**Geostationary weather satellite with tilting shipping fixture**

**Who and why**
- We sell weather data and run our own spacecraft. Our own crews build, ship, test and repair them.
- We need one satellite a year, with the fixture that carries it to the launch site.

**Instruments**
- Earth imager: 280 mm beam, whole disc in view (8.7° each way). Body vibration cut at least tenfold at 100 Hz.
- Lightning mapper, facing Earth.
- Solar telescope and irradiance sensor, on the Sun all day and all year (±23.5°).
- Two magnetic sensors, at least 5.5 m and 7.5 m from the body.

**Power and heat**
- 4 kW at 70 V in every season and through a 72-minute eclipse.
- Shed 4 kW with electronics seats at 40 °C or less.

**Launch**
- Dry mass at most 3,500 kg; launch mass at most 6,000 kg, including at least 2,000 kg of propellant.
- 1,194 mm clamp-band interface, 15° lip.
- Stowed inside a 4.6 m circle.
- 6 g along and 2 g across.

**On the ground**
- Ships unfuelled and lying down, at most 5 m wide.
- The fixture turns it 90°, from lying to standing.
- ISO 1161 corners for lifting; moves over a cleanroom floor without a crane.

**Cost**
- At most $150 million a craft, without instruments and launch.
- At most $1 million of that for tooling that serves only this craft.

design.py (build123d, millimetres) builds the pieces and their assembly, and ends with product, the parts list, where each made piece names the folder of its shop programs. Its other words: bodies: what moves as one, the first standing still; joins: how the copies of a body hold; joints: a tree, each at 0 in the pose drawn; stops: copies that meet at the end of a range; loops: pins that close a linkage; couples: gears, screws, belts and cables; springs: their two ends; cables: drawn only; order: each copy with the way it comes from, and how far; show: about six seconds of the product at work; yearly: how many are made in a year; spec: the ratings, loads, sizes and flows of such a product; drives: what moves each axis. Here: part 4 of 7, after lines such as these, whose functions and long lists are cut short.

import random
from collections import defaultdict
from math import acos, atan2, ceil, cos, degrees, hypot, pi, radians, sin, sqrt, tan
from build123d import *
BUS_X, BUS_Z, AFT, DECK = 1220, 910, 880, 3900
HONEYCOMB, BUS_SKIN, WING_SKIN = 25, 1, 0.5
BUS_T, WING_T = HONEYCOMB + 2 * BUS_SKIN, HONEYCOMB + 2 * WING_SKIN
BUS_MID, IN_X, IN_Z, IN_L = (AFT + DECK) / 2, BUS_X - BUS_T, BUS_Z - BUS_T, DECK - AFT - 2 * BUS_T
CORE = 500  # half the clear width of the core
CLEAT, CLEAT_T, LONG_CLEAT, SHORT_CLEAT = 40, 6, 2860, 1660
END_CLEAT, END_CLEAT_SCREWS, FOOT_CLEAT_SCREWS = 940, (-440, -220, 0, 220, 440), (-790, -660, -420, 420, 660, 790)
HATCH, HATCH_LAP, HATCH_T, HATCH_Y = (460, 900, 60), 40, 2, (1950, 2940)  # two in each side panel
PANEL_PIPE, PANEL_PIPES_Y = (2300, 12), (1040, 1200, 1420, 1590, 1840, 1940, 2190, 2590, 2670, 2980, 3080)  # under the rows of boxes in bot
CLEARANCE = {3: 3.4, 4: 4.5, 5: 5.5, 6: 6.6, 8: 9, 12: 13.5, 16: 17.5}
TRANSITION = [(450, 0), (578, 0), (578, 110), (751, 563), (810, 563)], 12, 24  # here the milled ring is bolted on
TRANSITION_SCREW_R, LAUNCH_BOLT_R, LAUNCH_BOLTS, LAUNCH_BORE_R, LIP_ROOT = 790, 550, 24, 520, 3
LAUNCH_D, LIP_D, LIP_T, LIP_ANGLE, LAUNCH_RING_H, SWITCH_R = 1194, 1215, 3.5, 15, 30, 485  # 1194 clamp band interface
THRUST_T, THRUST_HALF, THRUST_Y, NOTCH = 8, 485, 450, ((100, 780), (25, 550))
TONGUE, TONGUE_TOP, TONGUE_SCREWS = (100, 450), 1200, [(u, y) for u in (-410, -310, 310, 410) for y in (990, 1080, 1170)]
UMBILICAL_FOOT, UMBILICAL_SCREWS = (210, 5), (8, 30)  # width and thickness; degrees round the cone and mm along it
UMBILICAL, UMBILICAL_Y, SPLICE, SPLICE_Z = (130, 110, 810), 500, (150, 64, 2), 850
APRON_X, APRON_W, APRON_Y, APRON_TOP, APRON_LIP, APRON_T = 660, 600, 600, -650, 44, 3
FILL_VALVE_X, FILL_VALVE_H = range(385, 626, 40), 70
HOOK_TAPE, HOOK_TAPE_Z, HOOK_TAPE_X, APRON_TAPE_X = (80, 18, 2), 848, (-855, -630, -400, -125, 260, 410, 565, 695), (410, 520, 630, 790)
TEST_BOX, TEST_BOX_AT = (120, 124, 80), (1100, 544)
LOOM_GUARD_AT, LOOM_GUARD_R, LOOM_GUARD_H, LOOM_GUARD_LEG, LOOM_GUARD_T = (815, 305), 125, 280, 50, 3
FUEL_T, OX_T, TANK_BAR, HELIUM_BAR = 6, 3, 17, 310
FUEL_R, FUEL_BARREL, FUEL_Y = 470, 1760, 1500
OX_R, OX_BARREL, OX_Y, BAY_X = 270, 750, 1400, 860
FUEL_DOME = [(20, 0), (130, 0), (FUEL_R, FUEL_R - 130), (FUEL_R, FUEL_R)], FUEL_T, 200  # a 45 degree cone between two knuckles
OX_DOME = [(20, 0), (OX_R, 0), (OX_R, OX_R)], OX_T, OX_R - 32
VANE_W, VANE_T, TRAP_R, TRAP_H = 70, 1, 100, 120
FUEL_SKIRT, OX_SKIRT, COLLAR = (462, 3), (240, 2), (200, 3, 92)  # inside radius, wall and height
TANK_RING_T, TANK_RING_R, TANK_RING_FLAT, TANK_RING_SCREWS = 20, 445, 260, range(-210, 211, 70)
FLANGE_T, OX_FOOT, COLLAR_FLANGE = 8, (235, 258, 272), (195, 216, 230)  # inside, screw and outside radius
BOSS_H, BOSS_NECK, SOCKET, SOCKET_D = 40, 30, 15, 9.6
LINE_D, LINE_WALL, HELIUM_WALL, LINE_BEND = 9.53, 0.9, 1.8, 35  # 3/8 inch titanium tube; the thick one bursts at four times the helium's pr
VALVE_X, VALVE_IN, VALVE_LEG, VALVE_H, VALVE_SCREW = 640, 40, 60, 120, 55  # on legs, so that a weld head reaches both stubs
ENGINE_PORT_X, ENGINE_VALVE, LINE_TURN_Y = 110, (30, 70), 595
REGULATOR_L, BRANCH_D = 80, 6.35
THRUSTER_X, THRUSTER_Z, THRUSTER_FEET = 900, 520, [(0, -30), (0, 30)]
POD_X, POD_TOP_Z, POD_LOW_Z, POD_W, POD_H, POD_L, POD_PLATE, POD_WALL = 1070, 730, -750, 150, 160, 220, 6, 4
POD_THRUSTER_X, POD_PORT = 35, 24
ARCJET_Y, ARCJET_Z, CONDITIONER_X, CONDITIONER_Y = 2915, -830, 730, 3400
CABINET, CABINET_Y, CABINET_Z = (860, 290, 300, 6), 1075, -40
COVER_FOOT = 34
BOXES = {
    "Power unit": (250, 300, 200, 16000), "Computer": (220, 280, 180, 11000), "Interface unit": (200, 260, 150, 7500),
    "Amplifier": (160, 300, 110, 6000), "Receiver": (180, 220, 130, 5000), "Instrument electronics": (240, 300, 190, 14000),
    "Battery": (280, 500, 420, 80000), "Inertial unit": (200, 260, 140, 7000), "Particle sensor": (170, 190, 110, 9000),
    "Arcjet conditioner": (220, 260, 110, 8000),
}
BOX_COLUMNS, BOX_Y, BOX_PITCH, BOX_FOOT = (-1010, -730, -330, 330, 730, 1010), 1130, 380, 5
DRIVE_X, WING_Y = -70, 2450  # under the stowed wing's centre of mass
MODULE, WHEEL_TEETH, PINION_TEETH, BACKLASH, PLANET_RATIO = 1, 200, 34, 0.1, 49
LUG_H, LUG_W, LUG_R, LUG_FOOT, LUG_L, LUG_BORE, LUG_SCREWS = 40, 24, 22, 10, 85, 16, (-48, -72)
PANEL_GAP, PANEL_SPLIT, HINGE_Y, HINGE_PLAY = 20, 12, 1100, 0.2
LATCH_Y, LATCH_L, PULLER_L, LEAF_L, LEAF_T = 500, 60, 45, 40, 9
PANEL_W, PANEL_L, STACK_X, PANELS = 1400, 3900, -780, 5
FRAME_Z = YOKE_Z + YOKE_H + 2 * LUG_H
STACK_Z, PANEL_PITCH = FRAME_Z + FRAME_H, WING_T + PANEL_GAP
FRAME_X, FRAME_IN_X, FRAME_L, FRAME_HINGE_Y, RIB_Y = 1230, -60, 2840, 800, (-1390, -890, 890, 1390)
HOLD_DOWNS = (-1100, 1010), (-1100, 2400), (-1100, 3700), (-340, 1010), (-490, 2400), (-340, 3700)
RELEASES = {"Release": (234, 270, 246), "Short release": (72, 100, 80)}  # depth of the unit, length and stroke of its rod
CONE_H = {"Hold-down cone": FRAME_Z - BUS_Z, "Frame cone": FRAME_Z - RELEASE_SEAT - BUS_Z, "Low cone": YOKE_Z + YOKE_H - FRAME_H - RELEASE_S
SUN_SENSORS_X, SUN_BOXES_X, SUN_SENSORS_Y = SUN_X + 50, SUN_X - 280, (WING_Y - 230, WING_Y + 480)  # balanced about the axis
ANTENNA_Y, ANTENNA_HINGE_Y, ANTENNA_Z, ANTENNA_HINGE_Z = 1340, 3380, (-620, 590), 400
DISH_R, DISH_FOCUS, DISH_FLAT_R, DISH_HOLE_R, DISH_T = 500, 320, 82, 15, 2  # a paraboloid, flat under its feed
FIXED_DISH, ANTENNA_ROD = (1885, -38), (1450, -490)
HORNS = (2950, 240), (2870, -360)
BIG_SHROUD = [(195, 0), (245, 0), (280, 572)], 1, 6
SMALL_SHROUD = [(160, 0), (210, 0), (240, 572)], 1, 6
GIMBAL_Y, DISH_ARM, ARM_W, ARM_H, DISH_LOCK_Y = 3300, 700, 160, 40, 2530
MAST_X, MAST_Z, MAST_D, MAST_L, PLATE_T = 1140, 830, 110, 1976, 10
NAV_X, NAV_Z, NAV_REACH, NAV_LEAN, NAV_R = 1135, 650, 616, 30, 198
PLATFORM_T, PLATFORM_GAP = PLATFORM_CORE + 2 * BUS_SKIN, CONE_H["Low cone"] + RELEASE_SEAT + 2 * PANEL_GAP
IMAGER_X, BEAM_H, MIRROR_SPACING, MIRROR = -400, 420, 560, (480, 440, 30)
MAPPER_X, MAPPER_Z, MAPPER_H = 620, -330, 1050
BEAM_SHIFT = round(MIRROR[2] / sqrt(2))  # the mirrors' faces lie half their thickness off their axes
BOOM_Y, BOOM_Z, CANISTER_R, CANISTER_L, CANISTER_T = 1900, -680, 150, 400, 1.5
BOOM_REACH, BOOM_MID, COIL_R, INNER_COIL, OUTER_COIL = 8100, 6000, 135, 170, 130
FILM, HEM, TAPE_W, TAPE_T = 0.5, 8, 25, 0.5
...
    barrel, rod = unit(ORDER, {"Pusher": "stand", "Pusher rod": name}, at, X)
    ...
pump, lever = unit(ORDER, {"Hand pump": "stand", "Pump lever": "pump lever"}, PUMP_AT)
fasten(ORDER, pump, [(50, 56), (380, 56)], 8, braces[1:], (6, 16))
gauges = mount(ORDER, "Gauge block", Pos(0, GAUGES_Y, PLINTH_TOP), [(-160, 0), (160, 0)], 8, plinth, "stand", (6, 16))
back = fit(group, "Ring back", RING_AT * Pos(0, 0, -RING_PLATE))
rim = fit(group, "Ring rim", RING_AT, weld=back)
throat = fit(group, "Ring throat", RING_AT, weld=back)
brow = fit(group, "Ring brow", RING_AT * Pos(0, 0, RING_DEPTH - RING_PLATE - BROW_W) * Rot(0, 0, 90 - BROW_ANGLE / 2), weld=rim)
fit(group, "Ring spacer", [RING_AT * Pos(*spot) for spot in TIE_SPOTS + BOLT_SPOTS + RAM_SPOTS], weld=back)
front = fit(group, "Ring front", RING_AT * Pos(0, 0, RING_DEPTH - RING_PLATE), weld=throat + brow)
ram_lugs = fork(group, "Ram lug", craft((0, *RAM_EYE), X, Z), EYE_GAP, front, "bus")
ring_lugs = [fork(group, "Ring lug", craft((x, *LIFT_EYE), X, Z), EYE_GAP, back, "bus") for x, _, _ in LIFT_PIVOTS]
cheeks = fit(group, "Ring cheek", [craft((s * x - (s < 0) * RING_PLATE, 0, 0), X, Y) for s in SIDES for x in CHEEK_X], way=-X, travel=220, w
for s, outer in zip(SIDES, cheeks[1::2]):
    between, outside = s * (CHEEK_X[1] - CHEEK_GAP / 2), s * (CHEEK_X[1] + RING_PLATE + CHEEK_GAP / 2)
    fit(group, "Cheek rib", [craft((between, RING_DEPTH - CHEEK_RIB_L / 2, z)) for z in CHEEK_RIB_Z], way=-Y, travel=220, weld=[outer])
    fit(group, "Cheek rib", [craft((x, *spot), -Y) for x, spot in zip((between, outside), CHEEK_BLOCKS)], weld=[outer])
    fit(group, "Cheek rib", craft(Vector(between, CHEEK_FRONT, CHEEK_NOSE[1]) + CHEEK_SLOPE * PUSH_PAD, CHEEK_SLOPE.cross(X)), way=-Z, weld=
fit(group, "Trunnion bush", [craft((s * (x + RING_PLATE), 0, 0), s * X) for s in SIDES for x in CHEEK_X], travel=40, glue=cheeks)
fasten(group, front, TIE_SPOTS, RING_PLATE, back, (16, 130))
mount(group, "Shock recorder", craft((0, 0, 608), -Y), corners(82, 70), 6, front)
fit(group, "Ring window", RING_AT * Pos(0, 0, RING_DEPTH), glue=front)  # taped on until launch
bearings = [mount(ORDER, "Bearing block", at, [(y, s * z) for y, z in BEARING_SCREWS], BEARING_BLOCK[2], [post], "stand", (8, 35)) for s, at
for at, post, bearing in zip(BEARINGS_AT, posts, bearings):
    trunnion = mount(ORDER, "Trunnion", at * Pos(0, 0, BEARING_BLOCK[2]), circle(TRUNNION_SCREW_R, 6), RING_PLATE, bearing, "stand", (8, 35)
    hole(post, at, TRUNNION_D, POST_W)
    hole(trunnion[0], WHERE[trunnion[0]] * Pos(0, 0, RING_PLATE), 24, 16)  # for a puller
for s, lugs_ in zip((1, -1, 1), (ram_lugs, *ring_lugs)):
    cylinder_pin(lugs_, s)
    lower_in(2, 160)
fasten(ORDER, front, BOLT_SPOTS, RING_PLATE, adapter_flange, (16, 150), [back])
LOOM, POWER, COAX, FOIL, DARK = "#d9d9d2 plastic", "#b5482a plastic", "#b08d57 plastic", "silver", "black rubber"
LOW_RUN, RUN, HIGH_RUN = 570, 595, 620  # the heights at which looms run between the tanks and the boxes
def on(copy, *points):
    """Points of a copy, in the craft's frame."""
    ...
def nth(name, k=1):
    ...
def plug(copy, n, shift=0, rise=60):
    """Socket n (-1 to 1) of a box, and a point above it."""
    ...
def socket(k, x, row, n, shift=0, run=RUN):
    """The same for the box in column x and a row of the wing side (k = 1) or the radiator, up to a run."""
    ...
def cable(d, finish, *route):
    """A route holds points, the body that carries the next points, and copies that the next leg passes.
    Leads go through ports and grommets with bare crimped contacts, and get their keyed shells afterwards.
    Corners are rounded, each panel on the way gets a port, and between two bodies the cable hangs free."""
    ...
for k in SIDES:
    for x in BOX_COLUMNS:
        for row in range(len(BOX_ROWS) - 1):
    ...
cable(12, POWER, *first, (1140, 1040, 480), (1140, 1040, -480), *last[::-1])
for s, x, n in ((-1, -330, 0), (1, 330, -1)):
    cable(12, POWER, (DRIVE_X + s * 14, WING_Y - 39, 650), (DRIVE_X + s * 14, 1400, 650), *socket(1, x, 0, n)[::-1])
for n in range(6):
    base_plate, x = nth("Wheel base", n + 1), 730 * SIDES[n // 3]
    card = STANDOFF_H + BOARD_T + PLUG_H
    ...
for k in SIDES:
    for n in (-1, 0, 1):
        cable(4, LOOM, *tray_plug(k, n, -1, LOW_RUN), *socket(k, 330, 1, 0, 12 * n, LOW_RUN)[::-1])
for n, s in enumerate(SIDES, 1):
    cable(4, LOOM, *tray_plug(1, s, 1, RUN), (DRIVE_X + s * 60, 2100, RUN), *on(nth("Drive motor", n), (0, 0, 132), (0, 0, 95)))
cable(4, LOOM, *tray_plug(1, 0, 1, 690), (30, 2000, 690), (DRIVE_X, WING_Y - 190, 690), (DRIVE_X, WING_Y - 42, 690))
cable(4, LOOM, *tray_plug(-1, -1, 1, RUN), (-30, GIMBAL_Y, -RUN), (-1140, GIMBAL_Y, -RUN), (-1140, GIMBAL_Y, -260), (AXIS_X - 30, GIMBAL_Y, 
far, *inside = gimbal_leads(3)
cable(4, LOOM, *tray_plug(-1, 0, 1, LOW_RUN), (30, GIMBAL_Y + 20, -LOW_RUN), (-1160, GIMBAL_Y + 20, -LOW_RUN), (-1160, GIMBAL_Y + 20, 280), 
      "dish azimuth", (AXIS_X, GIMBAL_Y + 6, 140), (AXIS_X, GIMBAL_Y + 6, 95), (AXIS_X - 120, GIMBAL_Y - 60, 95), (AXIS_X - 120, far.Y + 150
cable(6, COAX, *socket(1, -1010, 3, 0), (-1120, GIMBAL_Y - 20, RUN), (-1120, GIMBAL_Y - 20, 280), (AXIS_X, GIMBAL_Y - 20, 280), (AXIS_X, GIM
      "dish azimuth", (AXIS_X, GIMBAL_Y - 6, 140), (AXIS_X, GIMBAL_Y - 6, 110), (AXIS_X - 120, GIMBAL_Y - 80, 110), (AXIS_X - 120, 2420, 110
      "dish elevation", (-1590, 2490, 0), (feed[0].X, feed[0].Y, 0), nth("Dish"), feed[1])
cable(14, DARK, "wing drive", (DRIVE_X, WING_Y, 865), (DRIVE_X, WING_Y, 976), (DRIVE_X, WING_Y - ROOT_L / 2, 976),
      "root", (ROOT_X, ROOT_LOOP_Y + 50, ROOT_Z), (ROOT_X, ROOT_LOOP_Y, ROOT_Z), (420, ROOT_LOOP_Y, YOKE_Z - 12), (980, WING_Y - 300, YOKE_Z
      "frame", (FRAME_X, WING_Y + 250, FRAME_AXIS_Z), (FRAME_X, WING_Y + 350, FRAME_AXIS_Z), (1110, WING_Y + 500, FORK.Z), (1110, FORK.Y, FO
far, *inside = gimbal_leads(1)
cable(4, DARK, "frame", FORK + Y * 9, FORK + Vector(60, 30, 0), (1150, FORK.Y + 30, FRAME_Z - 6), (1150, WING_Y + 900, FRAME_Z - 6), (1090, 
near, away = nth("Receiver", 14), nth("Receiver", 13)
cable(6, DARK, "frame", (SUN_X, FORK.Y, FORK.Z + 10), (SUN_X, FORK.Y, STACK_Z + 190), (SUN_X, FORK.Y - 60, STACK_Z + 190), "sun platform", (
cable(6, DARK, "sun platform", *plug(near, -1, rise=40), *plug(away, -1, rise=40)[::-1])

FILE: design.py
for source, instrument, x in ((near, "Irradiance sensor", -190), (away, "Ultraviolet telescope", -200)):
    up = plug(source, 1, rise=30)
    y = on(nth(instrument), (0, 0, 0))[0].Y + 180
    cable(6, DARK, "sun platform", *up, (SUN_BOXES_X + 70, y, up[1].Z), (SUN_BOXES_X + 70, y, STACK_Z + 80), (SUN_SENSORS_X + x, y, STACK_Z + 80))
for k in range(1, PANELS):
    s, z = -1 if k % 2 else 1, STACK_Z + k * PANEL_PITCH - PANEL_GAP / 2
    x, lift = STACK_X + s * (PANEL_W / 2 + PANEL_SPLIT), PANEL_GAP / 2 - 4.5
    halves = []
    for way in (-1, 1):  # each half ends on its panel's cells, through the panel where they face away
        y, level = WING_Y - 270 + way * 150, z + way * lift
        through = [(x - s * 150, y, z + way * (PANEL_GAP / 2 + WING_T))] * (k % 2 == 0)
        for x_, y_, z_ in through:
            port([nth("Solar panel core", k + (way > 0))], x_, y_, z_, 50)
        halves.append([*through, (x - s * 150, y, level), (x - s * 20, y, level), (x, y - way * 40, z), (x, y - way * 80, z)])
    cable(8, POWER, f"panel {k}" if k > 1 else "frame", *halves[0], f"panel {k + 1}", *halves[1][::-1])
    way, low = -s, z - PANEL_GAP / 2 + 2
    y = WING_Y + way * (LATCH_Y + LATCH_L + PULLER_L)
    cable(2, DARK, f"panel {k}" if k > 1 else "frame", (x, y, z), (x, y + way * 15, z), (x - s * 90, y + way * 15, low), (x - s * 90, WING_Y - 400, low), (x - s * 140, WING_Y - 420, low))
for name in ("Sun sensor pair", "Sun sensor"):
    cable(2, DARK, f"panel {PANELS}", *on(nth(name), (-4, 16, 14), (70, 16, 14), (100, 16 * (1 if "pair" in name else -1), 2), (130, 50 * (-1 if "pair" in name else 1), 1.6)))

# ---- Release circuits of the hold-downs
for spots, column in ((HOLD_DOWNS[:3], -1010), (HOLD_DOWNS[3:], -330)):
    (x, y), seat_z = spots[0], FRAME_Z + 15
    cable(8, DARK, *socket(1, column, 1, 0), (x + 150, 1320, RUN), (x + 150, 1320, BUS_Z + 70), (x + 110, y + 110, BUS_Z + 90), (x + 75, y + 75, seat_z), (x + 28, y + 28, seat_z))
    for (x, a), (u, b) in zip(spots, spots[1:]):
        cable(8, DARK, (x, a + 40, seat_z), (x, a + 100, seat_z), (x - 30, a + 200, BUS_Z + 25), (u - 30, b - 200, BUS_Z + 25), (u, b - 100, seat_z), (u, b - 40, seat_z))
(left, y), (right, _) = HOLD_DOWNS[0], HOLD_DOWNS[3]
for d, drop, sag in ((16, 0, 30), (12, 40, 75)):  # the second circuit
    cable(d, DARK, (left + 28, y - 28, FRAME_Z + 15), (left + 90, y - 80, FRAME_Z + 5), (left + 190 + drop, y - 100, BUS_Z + sag), (left + 420, y - 90, BUS_Z + 25 + sag / 2), (right - 190 - drop, y - 100, BUS_Z + 130 - sag), (right - 90, y - 80, FRAME_Z + 5), (right - 28, y - 28, FRAME_Z + 15))
for x, lean in ((-150, 90), (60, -60), (380, 50), (700, -90)):  # heater and thermistor leads of the frame, parted at release
    cable(12, DARK, (x, 960, BUS_Z), (x, 960, BUS_Z + 50), (x + lean, 985, BUS_Z + 130), (x + lean / 3, 1020, BUS_Z + 175), (x + lean / 3, WING_Y + RIB_Y[0] - 10, FRAME_Z - 2))
cable(6, LOOM, *socket(-1, 1010, 1, 0, -15), (910, ANTENNA_ROD[0], -RUN), (910, *ANTENNA_ROD), (BUS_X + PANEL_GAP - RELEASES["Short release"][0], *ANTENNA_ROD))


def to_seat(name, other):
    """From the side of a release unit down its cone to the panel, toward another point."""
    (seat, above), height = on(SEATS[name], (0, 0, 15), (0, 0, 16)), CONE_H["Low cone" if name in ["yoke rod", *PLATFORM_RODS] else "Frame cone"]
    up = above - seat
    way = up.cross(Vector(other) - seat).cross(up).normalized()
    return seat + way * 40, seat + way * 95, seat + way * 135 - up * (height - 10)


def release_loom(feeder, *names):
    """One loom from a port in the panel to each release unit in turn."""
    cable(6, DARK, *feeder, *to_seat(names[0], feeder[-1])[::-1])
    for a, b in zip(names, names[1:]):
        cable(6, DARK, *to_seat(a, *on(SEATS[b], (0, 0, 0))), *to_seat(b, *on(SEATS[a], (0, 0, 0)))[::-1])


release_loom([*socket(1, 330, 1, -1, 20), (250, 1330, RUN), (250, 1330, BUS_Z + 25)], FRAME_RODS[0])
release_loom([*socket(1, 330, 1, 1, -20), (410, 1330, RUN), (410, 1330, BUS_Z + 25)], FRAME_RODS[1])
release_loom([*socket(1, 730, 1, 1, -20), (810, 1330, RUN), (810, 1330, BUS_Z + 25)], *FRAME_RODS[2:4], "sun rod", "yoke rod", *FRAME_RODS[4:])
release_loom([*socket(-1, -1010, 1, 0, 15, 550), (-1100, 1700, -550), (-1100, DISH_LOCK_Y, -550), (-1100, DISH_LOCK_Y, -300), (-BUS_X - 25, DISH_LOCK_Y, -300)], "dish rod")
for k, names in zip((-1, 1), (PLATFORM_RODS[::2], PLATFORM_RODS[1::2])):
    for name, x in zip(names, (-440, 200)):
        start = socket(k, 330 if x > 0 else -330, 1, 0, -24, 550)
        release_loom([*start, (x, 1700, k * 550), (x, 3500, k * 550), (x, 3700, k * 800), (x, DECK + 25, k * 800)], name)

# ---- Antennas
WING_X = BUS_X + LUG_H
for n, (x, (y, z)) in enumerate(zip((1010, 730, 330), (*HORNS, FIXED_DISH))):
    at, end = 300 - 210 * n, BUS_X + ANTENNA_FACE + DISH_T
    cable(6, COAX, *socket(1, x, 3, 0, run=LOW_RUN + 10), (x + 100, 3240 + 20 * n, LOW_RUN + 10), (1160, 3240 + 20 * n, LOW_RUN + 10), (1160, 3240 + 20 * n, at), (WING_X, 3240 + 20 * n, at), (WING_X, ANTENNA_HINGE_Y, at), (WING_X, ANTENNA_HINGE_Y, at - 30),
          "antenna wing", (WING_X, ANTENNA_HINGE_Y, at - 110), (WING_X, ANTENNA_HINGE_Y, at - 140), (WING_X + 15, 3200, at - 140), (WING_X + 15, y, z), (end, y, z))
for x in (1010, 730, 330, -1010):  # each of these antennas also receives, through its transponder's diplexer
    cable(6, COAX, *socket(1, x, 3, 0, 16, 660), *socket(1, x, 2, 0, 16, 660)[::-1])
for n, column, x, z, height in ((0, 1010, MAST_X - 5, MAST_Z - 5, MAST_L - 40), (1, 730, NAV_X, NAV_Z, 0)):
    foot, start = Vector(x, DECK + PLATE_T, z), socket(1, column, 2, 0, run=545)
    ends = [foot + Y * height] if height else [foot + Y * 20, *on(nth("Ground plane"), (0, 0, -40), (0, 0, PLATE_T))]
    cable(6, COAX, *start, (column, 3200 + 60 * n, 545), (x, 3330 + 40 * n, RUN), (x, 3420 + 40 * n, z), *ends)

# ---- Earth platform: a slack loop crosses the isolators
TOP_Y = DECK + PLATFORM_GAP + PLATFORM_T
for d, k, column, (x0, z0), (x, z), ends in ((12, -1, 330, (170, -700), (160, -390), [(160, TOP_Y + 120, -390), (BEAM_SHIFT - 210, TOP_Y + 120, -390)]),
                                             (10, -1, 730, (595, -790), (700, -640), [(700, TOP_Y + 70, -640), (700, TOP_Y + 70, MAPPER_Z - 190)]),
                                             (8, 1, 330, (170, 700), (420, 580), [(420, TOP_Y + 210, 580), *plug(nth("Inertial unit"), -1, rise=62)[::-1]])):
    start = socket(k, column, 5, 0 if column == 330 else -1, -24)
    cable(d, LOOM, *start, (x0, start[1].Y + 100, k * RUN), (x0, 3400, z0), (x0, DECK + 15, z0), "platform", (x, DECK + PLATFORM_GAP - 15, z), *ends)
cable(6, LOOM, "platform", *plug(nth("Inertial unit"), 1), *plug(nth("Inertial unit", 2), -1)[::-1])
for n in range(3):
    x, y, z = 325 + 8 * n, TOP_Y + 60 + 8 * n, -592
    back = on(nth("Star tracker", n + 1), (-75, 0, y - TOP_Y), (-50, 0, y - TOP_Y))
    cable(4, LOOM, "platform", *plug(nth("Inertial unit"), 0, 12 * (n - 1), 40), (x, TOP_Y + 188, 200), (x, y, 0), (x, y, z), (back[0].X + 30, y, z), *back)
cable(6, LOOM, "platform", (-800, TOP_Y + 70, -130), (-800, TOP_Y + 70, 220), (-660, TOP_Y + 70, 220))
cable(6, LOOM, "platform", (BEAM_SHIFT - 210, TOP_Y + 560, -150), (-40, TOP_Y + 560, -150), (-40, TOP_Y + BEAM_H + 60, -150))

# ---- Boom: each length of cable lies coiled until its mast draws it out
start, z0 = socket(-1, -1010, 2, 0), POD_PLATE
lead = [*start, (-1120, BOOM_Y, -RUN), (-1120, BOOM_Y + 60, BOOM_Z + 60), nth("Canister base"), *on(nth("Canister base"), (-60, 60, z0 + 12))]
lead[3] = on(nth("Canister base"), (-60, 60, -100))[0]
for n, (body, height, out) in enumerate((("boom", INNER_COIL, BOOM_MID), ("boom tip", OUTER_COIL, BOOM_REACH - BOOM_MID)), 1):
    count = 6 * ceil(out / (2 * pi * 115))
    coil = on(nth("Canister base"), *[(120 * cos(pi * (i + 3) / 3), 120 * sin(pi * (i + 3) / 3), z0 + 30 + (height - 80) * i / count) for i in range(count)])
    z0 += height + POD_PLATE
    cable(3, LOOM, *lead, *coil, body, *on(nth("Canister base"), (0, 0, z0 - 20), (0, 0, z0 + 30), (25, 0, z0 + 30)))
    lead = [body, *on(nth("Canister base"), (25, 20, z0 + 20), (-40, 70, z0 + 20))]
cable(3, LOOM, *socket(-1, -1010, 2, 0, 15), *on(nth("Canister base"), (0, 60, -100)), nth("Canister base"), *on(nth("Canister base"), (0, 60, 30), (0, 32, 30)))
reel, low, under, over, high, tip = on(nth("Canister base"), *[(-20, -15, POD_PLATE + z) for z in (60, 90, INNER_COIL - 20, INNER_COIL + 30, INNER_COIL + OUTER_COIL - 20, INNER_COIL + OUTER_COIL + POD_PLATE)])
cable(2, LOOM, reel, low, "boom", under, nth("Boom plate"), over, "boom tip", high, tip)  # the lanyard; the rest of it is on the reel

# ---- Thrusters, valves and particle sensors
for n, copy in enumerate(name for name in WHERE if kind(name) == "Jet"):  # each to the valve drivers of an interface unit
    foot, out = on(copy, (0, 0, 0), (0, 0, 1))
    s, k = (1 if v > 0 else -1 for v in (foot.X, foot.Z))
    run = 632 + 5 * (n % 8)
    end = socket(k, s * 1010, 1, 0, 18 * s, run)[::-1]
    if abs(out.X - foot.X) < 0.5:
        lead = [foot]
    elif foot.Z > IN_Z - CLEAT:
        lead = [foot + Vector(s * 25, 0, -19), foot + Vector(s * 25, 0, -34), Vector(s * 1165, foot.Y, foot.Z - 34)]
    else:
        lead = [foot + Z * 8, Vector(s * 1165, foot.Y, foot.Z + 8)]
    cable(4, DARK if foot.Z > 0 else LOOM, *lead, (lead[-1].X, foot.Y, k * run), (lead[-1].X, end[0].Y + (60 if foot.Y > end[0].Y else -60), k * run), *end)
for s, conditioner in zip(SIDES, conditioners):  # 70 V from a power unit to each conditioner, and from there a lead to each of its arcjets
    start, end = socket(-1, s * CONDITIONER_X, 0, 0, 24, 545), plug(conditioner, -s, rise=IN_Z - 545 - BOXES["Arcjet conditioner"][2] - 8)
    cable(12, POWER, *start, *end[::-1])
    for n, y in enumerate((ARCJET_Y - 95, ARCJET_Y + 95)):
        end = plug(conditioner, s * n, rise=85 - 20 * n)
        cable(8, POWER, (s * BUS_X, y, ARCJET_Z + 8), (s * 1160, y, ARCJET_Z + 8), (s * 1160, y, end[1].Z), (s * 1160, 3300 - 20 * n, end[1].Z), *end[::-1])
VALVE_RUN = AFT - VALVE_LEG - 24
for s, switch in zip(SIDES, switches):
    cable(4, LOOM, *socket(-1, s * 730, 1, 0, run=LOW_RUN), (s * 620, 1330, -LOW_RUN), (s * 590, 1060, -330), (s * 590, 1020, -140), (s * 590, VALVE_RUN, -140), (s * VALVE_X, VALVE_RUN, -80), (s * VALVE_X, VALVE_RUN, -24))
    cable(4, LOOM, *socket(-s, s * 1010, 1, -1, 20, LOW_RUN), (s * (THRUSTER_X - 8), 1330, -s * LOW_RUN), (s * (THRUSTER_X - 8), 1050, -s * THRUSTER_Z), (s * (THRUSTER_X - 8), AFT, -s * THRUSTER_Z))
    head, = on(switch, (0, 0, 40))
    k = 1 if head.Z > 0 else -1
    cable(4, LOOM, head, (head.X, 1020, head.Z), (s * 60, 1020, k * 440), (s * 60, 1020, k * 550), (s * 60, 1400, k * 550), *socket(k, s * 330, 1, 0, 24, 550)[::-1])
cable(4, LOOM, (VALVE_X - 24, VALVE_RUN - 8, 0), (24, VALVE_RUN - 8, 0))
cable(4, LOOM, (24 - VALVE_X, VALVE_RUN - 8, 0), (-200, VALVE_RUN - 8, 0), (-ENGINE_PORT_X, VALVE_RUN - 40, 0), (-ENGINE_PORT_X, ENGINE_Y + ENGINE_VALVE[1], 0))
sensors = [nth("Particle sensor", n) for n in range(1, 6)]
cable(6, LOOM, *socket(1, 1010, 1, 0), (1060, 1330, RUN), (1060, 1330, 420), (1060, 790, 420), (1060, 790, 245))
for a, b in ((0, 1), (1, 2), (2, 3)):
    (p,), (q,) = on(sensors[a], (0, 0, 50)), on(sensors[b], (0, 0, 50))
    way = (q - p).normalized() * (85 if a != 1 else 95)
    cable(6, LOOM, p + way, q - way)
cable(6, LOOM, *socket(1, 730, 1, 0, run=LOW_RUN), (1120, 1300, LOW_RUN), (1120, CABINET_Y, 400), (1120, CABINET_Y, CABINET_Z), (1300, CABINET_Y, CABINET_Z), nth("Cabinet"), (BUS_X + CABINET[2], CABINET_Y, CABINET_Z))

# ---- Helium: fill line, a cross-feed between both tanks, and the regulated line to the top of the fuel tank
TUBE, REGULATOR_Y, FUEL_TOP = "titanium", OX_IN + STUB_L - SOCKET + REGULATOR_L / 2, FUEL_Y + FUEL_BARREL + FUEL_R + FUEL_T + BOSS_H
for n, valve in enumerate(fill_valves):  # all but the first go on to the latch valves' and regulators' service ports; drawn only to the base
    (start,), x = on(valve, (0, 8, FILL_VALVE_H - 14)), FILL_VALVE_X[n] + 100 * (FILL_VALVE_X[n] > CORE - 20)
    inside = [(x, 935, -790), (x, 935, -640), (170, 935, -620), (170, REGULATOR_Y - 100, -620), (170, REGULATOR_Y, -585)]
    cable(BRANCH_D, TUBE, start, start + Y * 35, (start.X, start.Y + 45, -790), (x, 820, -790), *([(x, AFT, -790)] if n else inside))
cable(BRANCH_D, TUBE, *[(s * BAY_X, REGULATOR_Y, z) for s, z in ((-1, -32), (-1, -585), (1, -585), (1, -32))])
cable(LINE_D, TUBE, (BAY_X, REGULATOR_Y, 32), (BAY_X, REGULATOR_Y, 330), (555, REGULATOR_Y, 330), (555, 3480, 330), (440, 3480, 330), (400, 3825, 330), (0, 3825, 150), (0, 3825, 0), (0, FUEL_TOP, 0))

# ---- Hydrazine: from the fuel valve to a header along each side panel, with a branch to every jet and thruster
HEADER_X, HEADER_Y, HEADER_TOP, HEADER_LOW = 1180, 985, 400, -620


def branch(copy):
    """From a jet's inlet to its header."""
    foot, out = on(copy, (0, 0, 0), (0, 0, 1))
    s = 1 if foot.X > 0 else -1
    if abs(out.X - foot.X) < 0.5:
        return [(foot.X + s * 18, foot.Y, z) for z in (foot.Z, HEADER_LOW)] + [(s * HEADER_X, foot.Y, HEADER_LOW)]
    if foot.Z > IN_Z - CLEAT:
        return [foot + Vector(s * 25, y, z) for y, z in ((19, 0), (60, 0), (120, -34))] + [(s * HEADER_X, foot.Y + 120, z) for z in (foot.Z - 34, HEADER_TOP)]
    return [foot - Y * 20] + [(s * HEADER_X, foot.Y - 20, z) for z in (foot.Z, HEADER_LOW)]


for s in SIDES:
    branches = sorted((branch(copy) for copy in WHERE if kind(copy) in ("Jet", "Arcjet") and s * WHERE[copy].position.X > 0), key=lambda points: points[-1][1])
    upper, lower = ([points for points in branches if points[-1][2] == z] for z in (HEADER_TOP, HEADER_LOW))
    cable(BRANCH_D, TUBE, *upper[-1], (s * HEADER_X, HEADER_Y, HEADER_TOP), (s * HEADER_X, HEADER_Y, HEADER_LOW), *lower[-1][::-1])
    for points in upper[:-1] + lower[:-1]:
        cable(BRANCH_D, TUBE, *points)
    cable(BRANCH_D, TUBE, (s * 22.5, VALVE_RUN + 8, 8), (s * 520, VALVE_RUN + 8, 70), (s * 620, AFT - 45, 310), (s * 620, HEADER_Y, 310), (s * HEADER_X, HEADER_Y, 310))
    cable(BRANCH_D, TUBE, (s * HEADER_X, HEADER_Y, -s * 250), (s * 1130, 945, -s * 300), (s * (THRUSTER_X + 8), 945, -s * THRUSTER_Z), (s * (THRUSTER_X + 8), AFT, -s * THRUSTER_Z))
POD_END = AFT - 2 * POD_PLATE - POD_L
for s, z in pods:
    outer, inner, tee = s * (POD_X + POD_THRUSTER_X), s * (POD_X - POD_THRUSTER_X), (HEADER_TOP - 40 if z > 0 else HEADER_LOW + 40)
    cable(BRANCH_D, TUBE, (s * HEADER_X, HEADER_Y, tee), (outer, HEADER_Y, tee), (outer, 930, tee + z / 12), (outer, 930, z - 6), (outer, POD_END, z - 6))
    cable(BRANCH_D, TUBE, (outer, POD_END + 70, z - 6), (inner, POD_END + 70, z - 6), (inner, POD_END, z - 6))
    for x, y in ((outer, AFT - POD_L / 2 + 4), (inner, AFT - POD_L / 2 - 4)):
        cable(4, LOOM, (s * (POD_X - POD_W / 2), y, z + 30), (x, y, z + 30), (x, POD_END + 40, z + 6), (x, POD_END, z + 6))


# ---- Foil-wrapped looms from the umbilical block round the cone to the thruster pods
def round_cone(y, d, *angles):
    (r0, y0), (r1, y1) = TRANSITION[0][2:4]
    r = r0 + (r1 - r0) * (y - LAUNCH_Y - y0) / (y1 - y0) + TRANSITION[1] + 0.56 * d + 4
    return [Vector(r * sin(radians(a)), y, r * cos(radians(a))) for a in angles]


POD_SIDE, BLOCK_SIDE = POD_X - POD_W / 2, UMBILICAL[0] / 2
for n, y in enumerate((835, 775, 715, 650)):
    lead = [(BLOCK_SIDE, UMBILICAL_Y + 40 - 27 * n, 735 - 12 * n), (BLOCK_SIDE + 75, UMBILICAL_Y + 40 - 27 * n, 735 - 12 * n), (240, 600 + (y - 600) * 0.6, 735 - 18 * n)]
    cable(32, FOIL, *lead, *round_cone(y, 32, *range(31, 131, 14)), (800, max(y, 675), POD_LOW_Z + 30), (POD_SIDE, max(y, 675), POD_LOW_Z + 30))
for n, y in enumerate((830, 760)):
    cable(36, FOIL, (-POD_SIDE, y, POD_TOP_Z + 45 - 20 * n), (-840, y, POD_TOP_Z + 40 - 20 * n), (-560, y, 690 - 30 * n), (-330, y - 40, 735 - 35 * n), (-180, UMBILICAL_Y + 110 - 50 * n, 745 - 25 * n), (-BLOCK_SIDE, UMBILICAL_Y + 30 - 50 * n, 725 - 20 * n))
for n, y in enumerate((790, 690)):
    cable(36, FOIL, (-POD_SIDE, y - 15 * n, POD_TOP_Z - 20 - 30 * n), (-870, y, POD_TOP_Z - 40 - 30 * n), (-740, y, 560 - 30 * n), (-770 + 36 * n, y, 340), *round_cone(y, 38, *range(-88, -131, -14)), (-800, y, POD_LOW_Z + 30), (-POD_SIDE, y, POD_LOW_Z + 30))
cable(40, FOIL, (POD_SIDE, 760, POD_TOP_Z + 50), (850, 760, POD_TOP_Z + 50), (850, 760, 600), (765, 770, 490), (745, AFT, 420))
cable(28, FOIL, (POD_SIDE, 845, POD_TOP_Z - 20), (780, 835, POD_TOP_Z - 20), (700, 790, 610), (680, AFT, 530))
cable(10, LOOM, *socket(1, 330, 2, 0, run=LOW_RUN - 20), (150, 1700, LOW_RUN - 20), (150, 1010, 826), (150, 830, 826), (30, 640, 780), (30, UMBILICAL_Y + UMBILICAL[1] / 2, 780))
cable(8, LOOM, *socket(1, 1010, 1, 1, -20, LOW_RUN - 25), (TEST_BOX_AT[0], 1330, TEST_BOX_AT[1]), (TEST_BOX_AT[0], AFT, TEST_BOX_AT[1]))
# Nitrogen purge for the ground: from the umbilical block into the bus, to the west pod and to the particle sensors
cable(8, FOIL, (-40, UMBILICAL_Y + UMBILICAL[1] / 2, 795), (-40, 800, 795), (-80, 850, 822), (-225, 850, 822), (-225, AFT, 822))
cable(BRANCH_D, FOIL, (-POD_SIDE, 690, 800), (-820, 690, 820), (-640, 690, 770), (-100, 690, 770), (100, 690, 810), (490, 690, 760), (720, 690, 540), (770, 690, 420), (800, 690, 400), (800, AFT, 420))

# ---- Hoses and tubes of the fixture. The power pack stands in a cabinet of its own, and is coupled to the gauge block
upper, lower = (nth("Hydraulic valve", n) for n in (2, 1))
for n, (s, lift) in enumerate(zip(SIDES, lifts), 1):
    for port_z, k in zip(PUSHER_PORTS, SIDES):
        cable(14, DARK, "stand", *on(upper, (s * 75, 14 * k, 20), (s * 210, 14 * k + 20, 40)), *on(nth("Pusher", n), (150, 0, port_z), (PUSHER_TUBE[0] / 2, 0, port_z)))
    cable(8, FOIL, "stand", *on(upper, (s * 40, 30, 25), (s * 40, 95, 25), (s * 180, 95, 25), (s * 180, 35, 25), (s * 180, 35, -PLATE_T)))
    cable(8, FOIL, "stand", *on(upper, (s * 40, -30, 30), (s * 40, -60, 30), (s * 130, -60, 70)), *on(lower, (s * 130, -70, 70), (s * 40, -70, 30), (s * 40, -30, 30)))
    for k, z in zip(SIDES, (25, 52)):  # lift and lower
        inlet = (-s * 30, 12 - LIFT_BLOCK[2], LIFT_BLOCK[0] + 35 * k)
        cable(12, DARK, "stand", *on(gauges[0], (s * 145, 0, z), (s * 230, 0, z), (s * 290, 20, z + 30)), BODY[lift], *on(lift, (-s * 110, *inlet[1:]), inlet))
cable(14, DARK, "stand", *on(nth("Hand pump"), (380, -44, 50), (380, -130, 50)), *on(lower, (-560, -220, 230), (-330, -140, 170), (-190, 0, 30), (-75, 0, 20)))
for s, port_z in zip(SIDES, (RAM_ENDS[0] + 70, RAM_ENDS[1] - 70)):
    x = s * RAM_TUBES[0][0] / 2
    cable(16, DARK, "stand", *on(gauges[0], (s * 120, 30, 45), (s * 120, 90, 45), (s * 230, 150, 110)), "ram", *on(ram[0], (s * 230, 0, port_z), (x, 0, port_z)))


# ======================================================================== Features that many pieces share
def screw_holes(name):
    """Cuts the holes that the layout noted for this piece; tapped ones at their major diameter."""
    with BuildPart(mode=Mode.PRIVATE) as drills:
        for at, d, depth, _ in HOLES[name].values():
            with Locations(at):
                Cylinder(d / 2, depth, align=DOWN)
    if drills.part:
        add(drills.part, mode=Mode.SUBTRACT)


def round_bar(r, z0, z1, mode=Mode.ADD, at=(0, 0)):
    with Locations((*at, z0)):
        Cylinder(r, z1 - z0, align=UP, mode=mode)


def block(width, length, z0, z1, mode=Mode.ADD, at=(0, 0)):
    with Locations((*at, z0)):
        Box(width, length, z1 - z0, align=UP, mode=mode)


def wall(path, t, r, plane=Plane.XZ):
    """Section of a sheet that lies left of a path (right, if t is negative), with inside radius r at each bend."""
    pts = [Vector(*p) for p in path]
    ways = [(b - a).normalized() for a, b in zip(pts, pts[1:])]
    normals = [Vector(-w.Y, w.X) for w in ways]
    far = [p + (a + b) * (t / (1 + a.dot(b))) for p, a, b in zip(pts, normals[:1] + normals, normals + normals[-1:])]
    outline = pts + far[::-1]
    with BuildSketch(plane) as section:
        Polygon(*(outline if t > 0 else outline[::-1]), align=None)
        for near, off, a, b in zip(pts[1:], far[1:], ways, ways[1:]):
            inner, outer = (off, near) if a.cross(b).Z * t > 0 else (near, off)
            fillet(section.vertices().sort_by_distance(inner)[0], r)
            fillet(section.vertices().sort_by_distance(outer)[0], r + abs(t))
    return section.sketch


def outline(profile):
    """Half section (r, z) of a round piece."""
    with BuildSketch(Plane.XZ) as section:
        Polygon(*profile, align=None)
    return section.sketch


def steps_of(rows):
    """Profile points of a row of diameters (d, z0, z1)."""
    return [p for d, z0, z1 in rows for p in ((d / 2, z0), (d / 2, z1))]


def keyway(width, depth):
    """Broached right through, toward +x."""
    with Locations((depth / 2, 0)):
        Box(depth, width, 400, mode=Mode.SUBTRACT)


def turned(name, outside, inside=(), edge=0.5):
    """A piece revolved from rows of diameters, bottom to top, with a lead-in at both ends."""
    low, high = outside[0][1], outside[-1][2]
    with BuildPart() as piece:
        revolve(outline(steps_of(outside) + (steps_of(inside)[::-1] or [(0, high), (0, low)])), Axis.Z)
        rims = piece.edges().filter_by(GeomType.CIRCLE).group_by(Axis.Z)
        if edge:
            chamfer(rims[0] + rims[-1], edge)
        screw_holes(name)
    return piece.part


def spun(name, profile, t, r):
    with BuildPart() as piece:
        revolve(wall(profile, -t, r), Axis.Z)
        screw_holes(name)
    return piece.part


def rolled(r, t, width, angle=360):
    with BuildPart() as piece:
        revolve(outline([(r, 0), (r + t, 0), (r + t, width), (r, width)]), Axis.Z, angle)
    return piece.part


def plate(name, width, length, t, corner=6, at=(0, 0), bore=0):
    with BuildPart() as piece:
        with BuildSketch():
            with Locations(at):
                RectangleRounded(width, length, corner)
            if bore:
                Circle(bore / 2, mode=Mode.SUBTRACT)
        extrude(amount=t)
        screw_holes(name)
    return piece.part


def disc(name, r, t, bore=0):
    with BuildPart() as piece:
        Cylinder(r, t, align=UP)
        if bore:
            Hole(bore / 2)
        screw_holes(name)
    return piece.part


def bent(name, path, t, width):
    """A bracket of one section; the path is its underside."""
    with BuildPart() as piece:
        extrude(wall(path, t, 1.5 * t), width / 2, both=True)
        screw_holes(name)
    return piece.part


def hat(width, height, t, foot):
    a = width / 2 - t
    return [(-width / 2 - foot, 0), (-a, 0), (-a, height - t), (a, height - t), (a, 0), (width / 2 + foot, 0)]


def hood(name, width, length, height, t):
    return bent(name, hat(width, height, t, COVER_FOOT), t, length)


def hood_end(name, width, height, t):
    """Fits inside a hood's end, to be welded there."""
    with BuildPart() as piece:
        with BuildSketch() as face:
            Rectangle(width - 2 * t, height - t, align=(Align.CENTER, Align.MIN))
            fillet(face.vertices().group_by(Axis.Y)[-1], 1.5 * t)
        extrude(amount=t)
        screw_holes(name)
    return piece.part


def box_tube(name, width, height, t, length, start=0, end=0):
    """Along z; start and end are mitres."""
    with BuildPart() as piece:
        with BuildSketch(Plane.XY.offset(-2 * width)):
            Rectangle(width, height)
            Rectangle(width - 2 * t, height - 2 * t, mode=Mode.SUBTRACT)
        extrude(amount=length + 4 * width)
        split(bisect_by=Plane((0, 0, 0), z_dir=(-tan(radians(start)), 0, 1)))
        split(bisect_by=Plane((0, 0, length), z_dir=(tan(radians(end)), 0, -1)))
        screw_holes(name)
    return piece.part


def round_tube(d, t, length):
    with BuildPart() as piece:
        Cylinder(d / 2, length, align=UP)
        Hole(d / 2 - t)
    return piece.part


def bent_tube(path, d, t, r):
    with BuildPart() as piece:
        with BuildLine() as centre:
            FilletPolyline(*path, radius=r)
        with BuildSketch(Plane(path[0], z_dir=Vector(path[1]) - Vector(path[0]))):
            Circle(d / 2)
            if t:
                Circle(d / 2 - t, mode=Mode.SUBTRACT)
        sweep(path=centre.wire())
    return piece.part


def angle_bar(name, length):
    with BuildPart() as piece:
        with BuildSketch():
            Polygon((0, 0), (CLEAT, 0), (CLEAT, CLEAT_T), (CLEAT_T, CLEAT_T), (CLEAT_T, CLEAT), (0, CLEAT), align=None)
        extrude(amount=length / 2, both=True)
        screw_holes(name)
    return piece.part


def channel(name, length):
    with BuildPart() as piece:
        with BuildSketch():
            Rectangle(CHANNEL_H, CHANNEL_W, align=(Align.CENTER, Align.MIN))
            with Locations((0, CHANNEL_T)):
                Rectangle(CHANNEL_H - 2 * CHANNEL_T, CHANNEL_W, align=(Align.CENTER, Align.MIN), mode=Mode.SUBTRACT)
        extrude(amount=length)
        screw_holes(name)
    return piece.part


def layer(name, skin):
    """Skin or core of a sandwich panel. The skins clear the inserts that are potted in the core."""
    width, length, core_t, skin_t = PANELS_SIZE[name]
    spots = {(round(at.position.X, 2), round(at.position.Y, 2)): CLEARANCE[d] if tapped and skin else d for at, d, _, tapped in HOLES[name + " core"].values()}
    with BuildPart() as piece:
        with BuildSketch():
            Rectangle(width, length)
            for d in set(spots.values()):
                with Locations(*[spot for spot in spots if spots[spot] == d]):
                    Circle(d / 2, mode=Mode.SUBTRACT)
            for spot, size in WINDOWS[name + " core"]:
                with Locations(spot):
                    RectangleRounded(*size, mode=Mode.SUBTRACT)
            for y in () if skin else PIPES[name]:
                with Locations((0, y)):
                    Rectangle(*(size + 1 for size in PANEL_PIPE), mode=Mode.SUBTRACT)
        extrude(amount=skin_t if skin else core_t)
    return piece.part


def quilt(stations):
    """The net of a blanket, which is deepest midway between its edges."""
    return [[(x, low + (high - low) * share, max(HEM, depth * rise)) for x, low, high, depth in stations] for share, rise in ((0, 0), (0.2, 0.85), (0.5, 1), (0.8, 0.85), (1, 0))]


def apron_stations():
    """A flat seam under each hook tape, and a bulge between each two."""
    edges = [APRON_X - APRON_W / 2 + 5, *(x + s * TAPE_W / 2 for x in APRON_TAPE_X for s in (-1, 1)), APRON_X + APRON_W / 2 - 5]
    return [(x, *APRON_EDGES[::-1], depth) for a, b in zip(edges[::2], edges[1::2]) for x, depth in ((a, 0), ((a + b) / 2, min(APRON_DEPTH, (b - a) / 3)), (b, 0))]


def sleeve_ring(height, slack):
    """Three quarters of the way round each horn's shroud, in steps of 30 degrees."""
    ring = []
    for (y, z), ((_, (r0, _), (r1, length)), t, _), start in zip(HORNS, (BIG_SHROUD, SMALL_SHROUD), (-45, 135)):
        ring += [(y + u, z + v, height) for u, v in circle((r0 + (r1 - r0) * height / length + t) / cos(radians(15)) + slack, 12, start)[:10]]
    return ring


ALONG, ACROSS, ASKEW = [(0, 1)], [(1, 0)], [(1, 1), (1, -1)]
FILMS = {  # the net, the depth and the ways of its creases, the rows and columns that have a seam, and whether it is a sleeve
    "Sun bag": (SUN_BAG, 32, ALONG + ACROSS + ASKEW),
    "Front skirt": (quilt(FRONT_SKIRT), 20, ACROSS + ASKEW),
    "Side skirt": (quilt(SIDE_SKIRT), 28, ACROSS + ASKEW),
    "Aft bag": (AFT_BAG, 24, ALONG + 2 * ACROSS + ASKEW),
    "Side bag": (SIDE_BAG, 25, ALONG + ASKEW),
    "Dish shroud": (DISH_SHROUD, 23, 2 * ACROSS + ASKEW, (1,), (0,)),
    "Horn sleeve": ([sleeve_ring(*row) for row in SLEEVE], 26, ACROSS + ASKEW, (2,), (2, 6, 9, 10, 13, 17), True),
    "Side blanket": (quilt(SIDE_BLANKET), 22, 4 * ACROSS + ASKEW),
    "Apron blanket": (quilt(apron_stations()), 14, ACROSS + ASKEW, (), (2, 5, 8, 11)),
    "Stack wrap": (quilt(STACK_WRAP), 21, ALONG),
    "Corner wrap": (quilt(CORNER_WRAP), 19, ACROSS + ASKEW),
}


def subdivide(lines, pitch, seams):
    """Lines of points with more between them, and the numbers of those at which a seam starts."""
    result, starts = [], []
    for k, (a, b) in enumerate(zip(lines, lines[1:])):
        span = sum((q - p).length for p, q in zip(a, b)) / len(a)
        if k in seams:
            starts.append(len(result))
            if span > 2 * TAPE_W:
                result.append(a)
                a = [p + (q - p).normalized() * TAPE_W for p, q in zip(a, b)]
        count = max(1, round(span / pitch))
        result += [[p + (q - p) * (n / count) for p, q in zip(a, b)] for n in range(count)]
    return result + [lines[-1]], starts


def free_edges(facets):
    edges = [edge for three in facets for edge in zip(three, three[1:] + three[:1])]
    return sorted(set(edges) - {(b, a) for a, b in edges})


def drape(net, fold, ways, seam_rows=(), seam_columns=(), sleeve=False):
    """A film's inner face, creased at random except at its hem and seams: the points, all facets, and those of the seams."""
    rows, seam_rows = subdivide([[Vector(p) for p in row + row[:sleeve]] for row in net], 3 * fold, seam_rows)
    columns, seam_columns = subdivide(list(zip(*rows)), 3 * fold, seam_columns)
    width = len(columns) - sleeve
    smooth = {(i, j): columns[j][i] for i in range(len(rows)) for j in range(width)}
    cells = {(i, j): ((i, j), (i, (j + 1) % width), (i + 1, (j + 1) % width), (i + 1, j)) for i in range(len(rows) - 1) for j in range(len(columns) - 1)}
    seams = [(i, j) for i, j in cells if i in seam_rows or j in seam_columns]
    chance, lift, calm = random.Random(fold), defaultdict(float), {corner for cell in seams for corner in cells[cell]}
    rising = {cell: chance.random() < 0.5 for cell in cells}
    for i, j in chance.sample(list(cells), len(cells) // 5):
        (di, dj), length, depth = chance.choice(ways), chance.randint(3, 7), fold * chance.uniform(0.4, 1)
        for n in range(length):
            row, column = i + (n - length // 2) * di, j + (n - length // 2) * dj
            lift[row, column] = max(lift[row, column], depth * sin(pi * (n + 0.5) / length))
            if di and dj:
                rising[row, column + min(dj, 0)] = dj > 0
    points = dict(smooth)
    for i, j in smooth:
        if 0 < i < len(rows) - 1 and (sleeve or 0 < j < width - 1) and (i, j) not in calm:
            right, left, ahead, behind = (smooth[key] - smooth[i, j] for key in ((i, (j + 1) % width), (i, (j - 1) % width), (i + 1, j), (i - 1, j)))
            room = min(way.length for way in (right, left, ahead, behind))
            shift = chance.choice((right, left)) * chance.uniform(0, 0.25) + chance.choice((ahead, behind)) * chance.uniform(0, 0.25)
            points[i, j] += shift + (right - left).cross(ahead - behind).normalized() * min(lift[i, j], room / 2)
    halves = {cell: [(a, b, c), (a, c, d)] if rising[cell] else [(a, b, d), (b, c, d)] for cell, (a, b, c, d) in cells.items()}
    facets = [three for pair in halves.values() for three in pair]
    for a, b in [] if sleeve else free_edges(facets):  # the hem drops straight to its plane
        points[(*a, 0)] = Vector(points[a].X, points[a].Y)
        facets += [(b, a, (*a, 0)), (b, (*a, 0), (*b, 0))]
    return points, facets, [three for cell in seams for three in halves[cell]]


def film_face(name):
    """The draped face, with its hem turned out flat where it is taped to a narrow edge."""
    points, facets, seams = drape(*FILMS[name])
    edges = free_edges(facets) if name in TAPED_HEMS else []
    before = {b: a for a, b in edges}
    for a, b in edges:
        along = (points[b] - points[a]).normalized() + (points[a] - points[before[a]]).normalized()
        points[(*a, 0)] = points[a] + along.cross(Z).normalized() * TAPED_HEMS[name]
        facets += [(b, a, (*a, 0)), (b, (*a, 0), (*b, 0))]
    return points, facets, seams


def triangles(points, facets):
    return [Face(Wire.make_polygon([points[corner] for corner in three])) for three in facets]


def band(edges, inner, outer):
    """Facets between the same edges of two sets of points."""
    return [Face(Wire.make_polygon(three)) for a, b in edges for three in ((inner[a], inner[b], outer[b]), (inner[a], outer[b], outer[a]))]


def film(name, tape=False):
    """A draped cover, or the tape that lies on its seams."""
    points, facets, seams = film_face(name)
    normals = defaultdict(Vector)
    for three in facets:
        a, b, c = (points[corner] for corner in three)
        for corner in three:
            normals[corner] += (b - a).cross(c - a).normalized()
    for corner, _ in [] if name in TAPED_HEMS else free_edges(facets):
        normals[corner] = Vector(normals[corner].X, normals[corner].Y)
    levels, facets = ((FILM, FILM + TAPE_T), seams) if tape else ((0, FILM), facets)
    inner, outer = ({corner: p + normals[corner].normalized() * level for corner, p in points.items()} for level in levels)
    with BuildPart() as piece:
        add(Solid(Shell(triangles(inner, facets) + triangles(outer, facets) + band(free_edges(facets), inner, outer))).fix())
    return piece.part


def gear(teeth, width, bore):
    """Involute spur gear, 20 degrees, with a tooth on +x."""
    pitch_r = MODULE * teeth / 2
    base_r, root_r, tip_r = pitch_r * cos(radians(20)), pitch_r - 1.25 * MODULE, pitch_r + MODULE

    def flank(r, k, s):
        roll = acos(min(1, base_r / r))
        a = 2 * pi * k / teeth + s * ((pi * MODULE / 2 - BACKLASH) / (2 * pitch_r) + tan(radians(20)) - radians(20) - tan(roll) + roll)
        return r * cos(a), r * sin(a)

    edges = []
    for k in range(teeth):
        up, down = ([flank(r, k, s) for r in (root_r, pitch_r - MODULE / 8, tip_r)[::-s]] for s in (-1, 1))
        edges += [Edge.make_three_point_arc(*up), Edge.make_line(up[-1], down[0]), Edge.make_three_point_arc(*down), Edge.make_line(down[-1], flank(root_r, k + 1, -1))]
    with BuildPart() as piece:
        extrude(Face(Wire(edges)), width, dir=Z)
        Hole(bore / 2)
    return piece.part


def bearing_ring(size, outer, groove=0):
    """The balls are drawn as a band on the inner ring, which may run in a groove of the outer one."""
    bore, od, width = size
    wall_t = 0.32 * (od - bore) / 2
    with BuildPart() as ring:
        Cylinder(od / 2 if outer else bore / 2 + wall_t, width, align=UP)
        if groove:
            play = 0.1 * outer
            round_bar(bore / 2 + wall_t + groove + play, width / 4 - play / 2, 3 * width / 4 + play / 2, Mode.SUBTRACT if outer else Mode.ADD)
        Hole(bore / 2 + wall_t + 0.1 if outer else bore / 2)
    return ring.part


def stator(od, gap_d, _, stack):
    """Lamination stack from z = 0, with its end windings."""
    with BuildPart() as piece:
        round_bar(od / 2, 0, stack)
        round_bar(od / 2 - 2, -stack / 2, 1.5 * stack)
        Hole(gap_d / 2)
        with Locations((0, 0, -stack / 2), (0, 0, 1.5 * stack)):
            with PolarLocations((od + gap_d) / 4, 12):
                Box(od - gap_d, 1, 6, mode=Mode.SUBTRACT)
    return piece.part


def magnets(_, gap_d, bore, stack):
    with BuildPart() as piece:
        round_bar(gap_d / 2 - 0.6, -2, stack + 2)
        Hole(bore / 2)
    return piece.part


def equipment(name):
    """A bought box: foot flange, ribbed case and a row of sockets."""
    width, length, height, _ = BOXES[name]
    with BuildPart() as piece:
        block(width, length + 48, 0, BOX_FOOT)
        block(width, length, 0, height)
        with Locations((0, 0, height)):
            with GridLocations(1, length / 4, 1, 3):
                Box(width + 2, 3, 6, mode=Mode.SUBTRACT)
        if name == "Particle sensor":
            round_bar(40, height, height + 14)
        else:
            with Locations((0, length / 8, height)):
                with GridLocations(width / 3, 1, 3, 1):
                    Box(width / 4, 16, 8, align=UP)
        screw_holes(name)
    return piece.part


def socket_screw(d, length):
    head, key = {3: (5.5, 2.5), 4: (7, 3), 6: (10, 5), 8: (13, 6), 12: (18, 10), 16: (24, 14)}[d]
    with BuildPart() as screw:
        round_bar(d / 2, -length, 0)
        round_bar(head / 2, 0, d)
        with BuildSketch(Plane.XY.offset(d)):
            RegularPolygon(key / 2, 6, major_radius=False)
        extrude(amount=-0.55 * d, mode=Mode.SUBTRACT)
    return screw.part


# ======================================================================== Bus structure
def make_base_skin():
    return layer("Base", True)


def make_base_core():
    return layer("Base", False)


def make_core_wall_skin():
    return layer("Core wall", True)


def make_core_wall_core():
    return layer("Core wall", False)


def make_core_web_skin():
    return layer("Core web", True)


def make_core_web_core():
    return layer("Core web", False)


def make_deck_skin():
    return layer("Deck", True)


def make_deck_core():
    return layer("Deck", False)


def make_east_skin():
    return layer("East", True)


def make_east_core():
    return layer("East", False)


def make_west_skin():
    return layer("West", True)


def make_west_core():
    return layer("West", False)


def make_wing_side_skin():
    return layer("Wing side", True)


def make_wing_side_core():
    return layer("Wing side", False)


def make_panel_heat_pipe():
    with BuildPart() as piece:
        block(*PANEL_PIPE, 0, HONEYCOMB)
    return piece.part


def make_radiator_skin():
    return layer("Radiator", True)


def make_radiator_core():
    return layer("Radiator", False)


def make_platform_skin():
    return layer("Platform", True)


def make_platform_core():
    return layer("Platform", False)


def make_antenna_wing_skin():
    return layer("Antenna wing", True)


def make_antenna_wing_core():
    return layer("Antenna wing", False)


def make_sun_platform_skin():
    return layer("Sun platform", True)


def make_sun_platform_core():
    return layer("Sun platform", False)


def make_solar_panel_skin():
    return layer("Solar panel", True)


def make_solar_panel_core():
    return layer("Solar panel", False)


def make_long_cleat():
    return angle_bar("Long cleat", LONG_CLEAT)


def make_short_cleat():
    return angle_bar("Short cleat", SHORT_CLEAT)


def make_foot_cleat():
    return angle_bar("Foot cleat", SHORT_CLEAT)


def make_end_cleat():
    return angle_bar("End cleat", END_CLEAT)


def make_transition():
    return spun("Transition", *TRANSITION)


def make_launch_ring():
    """From the separation plane; the clamp band grips the lip's flank."""
    r, lip = LAUNCH_D / 2, LIP_D / 2
    root = LIP_T + (lip - r) * tan(radians(LIP_ANGLE))
    with BuildPart() as piece:
        with BuildSketch(Plane.XZ) as section:
            Polygon((LAUNCH_BORE_R, 0), (lip, 0), (lip, LIP_T), (r, root), (r, LAUNCH_RING_H), (LAUNCH_BORE_R, LAUNCH_RING_H), align=None)
            fillet(section.vertices().sort_by_distance((r, root))[0], LIP_ROOT)
        revolve(axis=Axis.Z)
        screw_holes("Launch ring")
    return piece.part


def make_separation_switch():
    with BuildPart() as piece:
        block(26, 62, 0, BOX_FOOT)
        block(26, 34, 0, 40)
        round_bar(4, -TRANSITION[1] - LAUNCH_RING_H, 0)  # plunger
        screw_holes("Separation switch")
    return piece.part


def make_thrust_web():
    (r0, z0), (r1, z1) = TRANSITION[0][2:4]
    flare, start = (r1 - r0) / (z1 - z0), LAUNCH_Y + z0
    end = start + (hypot(THRUST_HALF, CORE) - r0) / flare
    seam = [(sqrt((r0 + flare * (y - start)) ** 2 - CORE ** 2) - 0.2, y) for y in (THRUST_Y, (THRUST_Y + end) / 2, end)]  # where its outer face meets the cone
    with BuildPart() as piece:
        with BuildSketch():
            with BuildLine():
                ThreePointArc(*seam)
                Polyline(seam[-1], (seam[-1][0], AFT), (TONGUE[1], AFT), (TONGUE[1], TONGUE_TOP), (TONGUE[0], TONGUE_TOP), *NOTCH, (0, NOTCH[-1][1]), (0, THRUST_Y), seam[0])
            make_face()
            mirror(about=Plane.YZ)
        extrude(amount=THRUST_T, dir=Z)
        screw_holes("Thrust web")
    return piece.part


def make_hatch():
    return plate("Hatch", HATCH[0] + 2 * HATCH_LAP, HATCH[1] + 2 * HATCH_LAP, HATCH_T, 20)


def make_splice_plate():
    return plate("Splice plate", *SPLICE)


def make_hook_tape():
    return plate("Hook tape", *HOOK_TAPE, 1)


def make_tie_mount():
    with BuildPart() as piece:
        block(25, 25, 0, 2)
        block(14, 14, 0, 7)
        block(14, 6, 2, 5, Mode.SUBTRACT)
    return piece.part


def make_test_connector_box():
    width, length, height = TEST_BOX
    with BuildPart() as piece:
        block(width + 40, length, 0, BOX_FOOT)
        block(width, length, 0, height)
        block(width - 20, length - 24, height - 8, height, Mode.SUBTRACT)
        block(width - 30, length / 2, height - 8, height + 4)  # the socket's cover
        screw_holes("Test connector box")
    return piece.part

def make_loom_guard():
    t, r, reach = LOOM_GUARD_T, LOOM_GUARD_R, 4 * LOOM_GUARD_T
    with BuildPart() as piece:
        extrude(wall([(-40, 0), (0, 0), (0, LOOM_GUARD_H), (-2 * reach, LOOM_GUARD_H)], t, 1.5 * t), LOOM_GUARD_LEG / 2, both=True)
        with BuildSketch(Plane.XY.offset(LOOM_GUARD_H - t)):
            Circle(r)
            with Locations((r - reach, 0)):
                Rectangle(2 * r, 2 * r, mode=Mode.SUBTRACT)
            with PolarLocations(0.7 * r, 4, 126, 144):
                RectangleRounded(0.36 * r, 0.28 * r, 10, mode=Mode.SUBTRACT)
        extrude(amount=t)
    return piece.part


def make_umbilical_block():
    (width, length, top), (foot_w, foot_t) = UMBILICAL, UMBILICAL_FOOT
    with BuildPart() as piece:
        block(foot_w, length, LAUNCH_BOLT_R, top)
        with Locations(Plane((0, -length, 0), x_dir=X, z_dir=Y)):
            Cone(*(cone_radius(UMBILICAL_Y + y, foot_t) for y in (-length, length)), 2 * length, align=UP, mode=Mode.INTERSECT)
        block(width, length, LAUNCH_BOLT_R, top - 60)
        block(width + 20, length, top - 60, top)
        with Locations(Plane((0, -length / 2, top - 30), z_dir=-Y)):
            with GridLocations(1, 60, 1, 2):
                Cylinder(20, 16, align=UP)  # sockets
        with Locations(Plane((0, -length, 0), x_dir=X, z_dir=Y)):  # its saddle fits the cone
            Cone(*(cone_radius(UMBILICAL_Y + y) for y in (-length, length)), 2 * length, align=UP, mode=Mode.SUBTRACT)
        screw_holes("Umbilical block")
    return piece.part


# ======================================================================== Propulsion
def make_tank_skirt():
    return rolled(*FUEL_SKIRT, FUEL_SKIRT_L)


def make_tank_ring():
    with BuildPart() as piece:
        with BuildSketch() as face:
            Rectangle(2 * CORE, 2 * CORE)
            chamfer(face.vertices(), CORE - TANK_RING_FLAT)
            Circle(TANK_RING_R, mode=Mode.SUBTRACT)
        extrude(amount=TANK_RING_T)
        screw_holes("Tank ring")
    return piece.part


def make_tank_collar():
    return rolled(*COLLAR)


def make_collar_flange():
    return disc("Collar flange", COLLAR_FLANGE[2], FLANGE_T, 2 * COLLAR_FLANGE[0])


def make_oxidiser_skirt():
    return rolled(*OX_SKIRT, OX_SKIRT_L)


def make_oxidiser_foot():
    return disc("Oxidiser foot", OX_FOOT[2], FLANGE_T, 2 * OX_FOOT[0])


def vane(dome, barrel):
    """A strip that follows the tank's wall from pole to pole, a little off the knuckles."""
    profile, _, knuckle = dome
    height = barrel + 2 * profile[-1][1]
    with BuildPart() as piece:
        with BuildSketch():
            add(wall(profile[:-1] + [(r, height - z) for r, z in profile[-2::-1]], VANE_W, knuckle + 1 - VANE_W, Plane.XY))
            Rectangle(2 * TRAP_R + 2, 3 * height, mode=Mode.SUBTRACT)
        extrude(amount=VANE_T, dir=Z)
    return piece.part


def make_fuel_vane():
    return vane(FUEL_DOME, FUEL_BARREL)


def make_oxidiser_vane():
    return vane(OX_DOME, OX_BARREL)


def make_propellant_trap():
    with BuildPart() as piece:
        revolve(outline([(10, 0), (30, 0), (TRAP_R, 20), (TRAP_R, TRAP_H), (0, TRAP_H), (0, 20), (10, 20)]), Axis.Z)
        with Locations((0, 0, TRAP_H)):
            with PolarLocations(0.65 * TRAP_R, 12):
                Box(0.8 * TRAP_R, 8, TRAP_H, mode=Mode.SUBTRACT)  # the sponge's pockets
    return piece.part


def make_fuel_barrel():
    return rolled(FUEL_R, FUEL_T, FUEL_BARREL)


def make_fuel_dome():
    return spun("Fuel dome", *FUEL_DOME)


def make_oxidiser_barrel():
    return rolled(OX_R, OX_T, OX_BARREL)


def make_oxidiser_dome():
    return spun("Oxidiser dome", *OX_DOME)
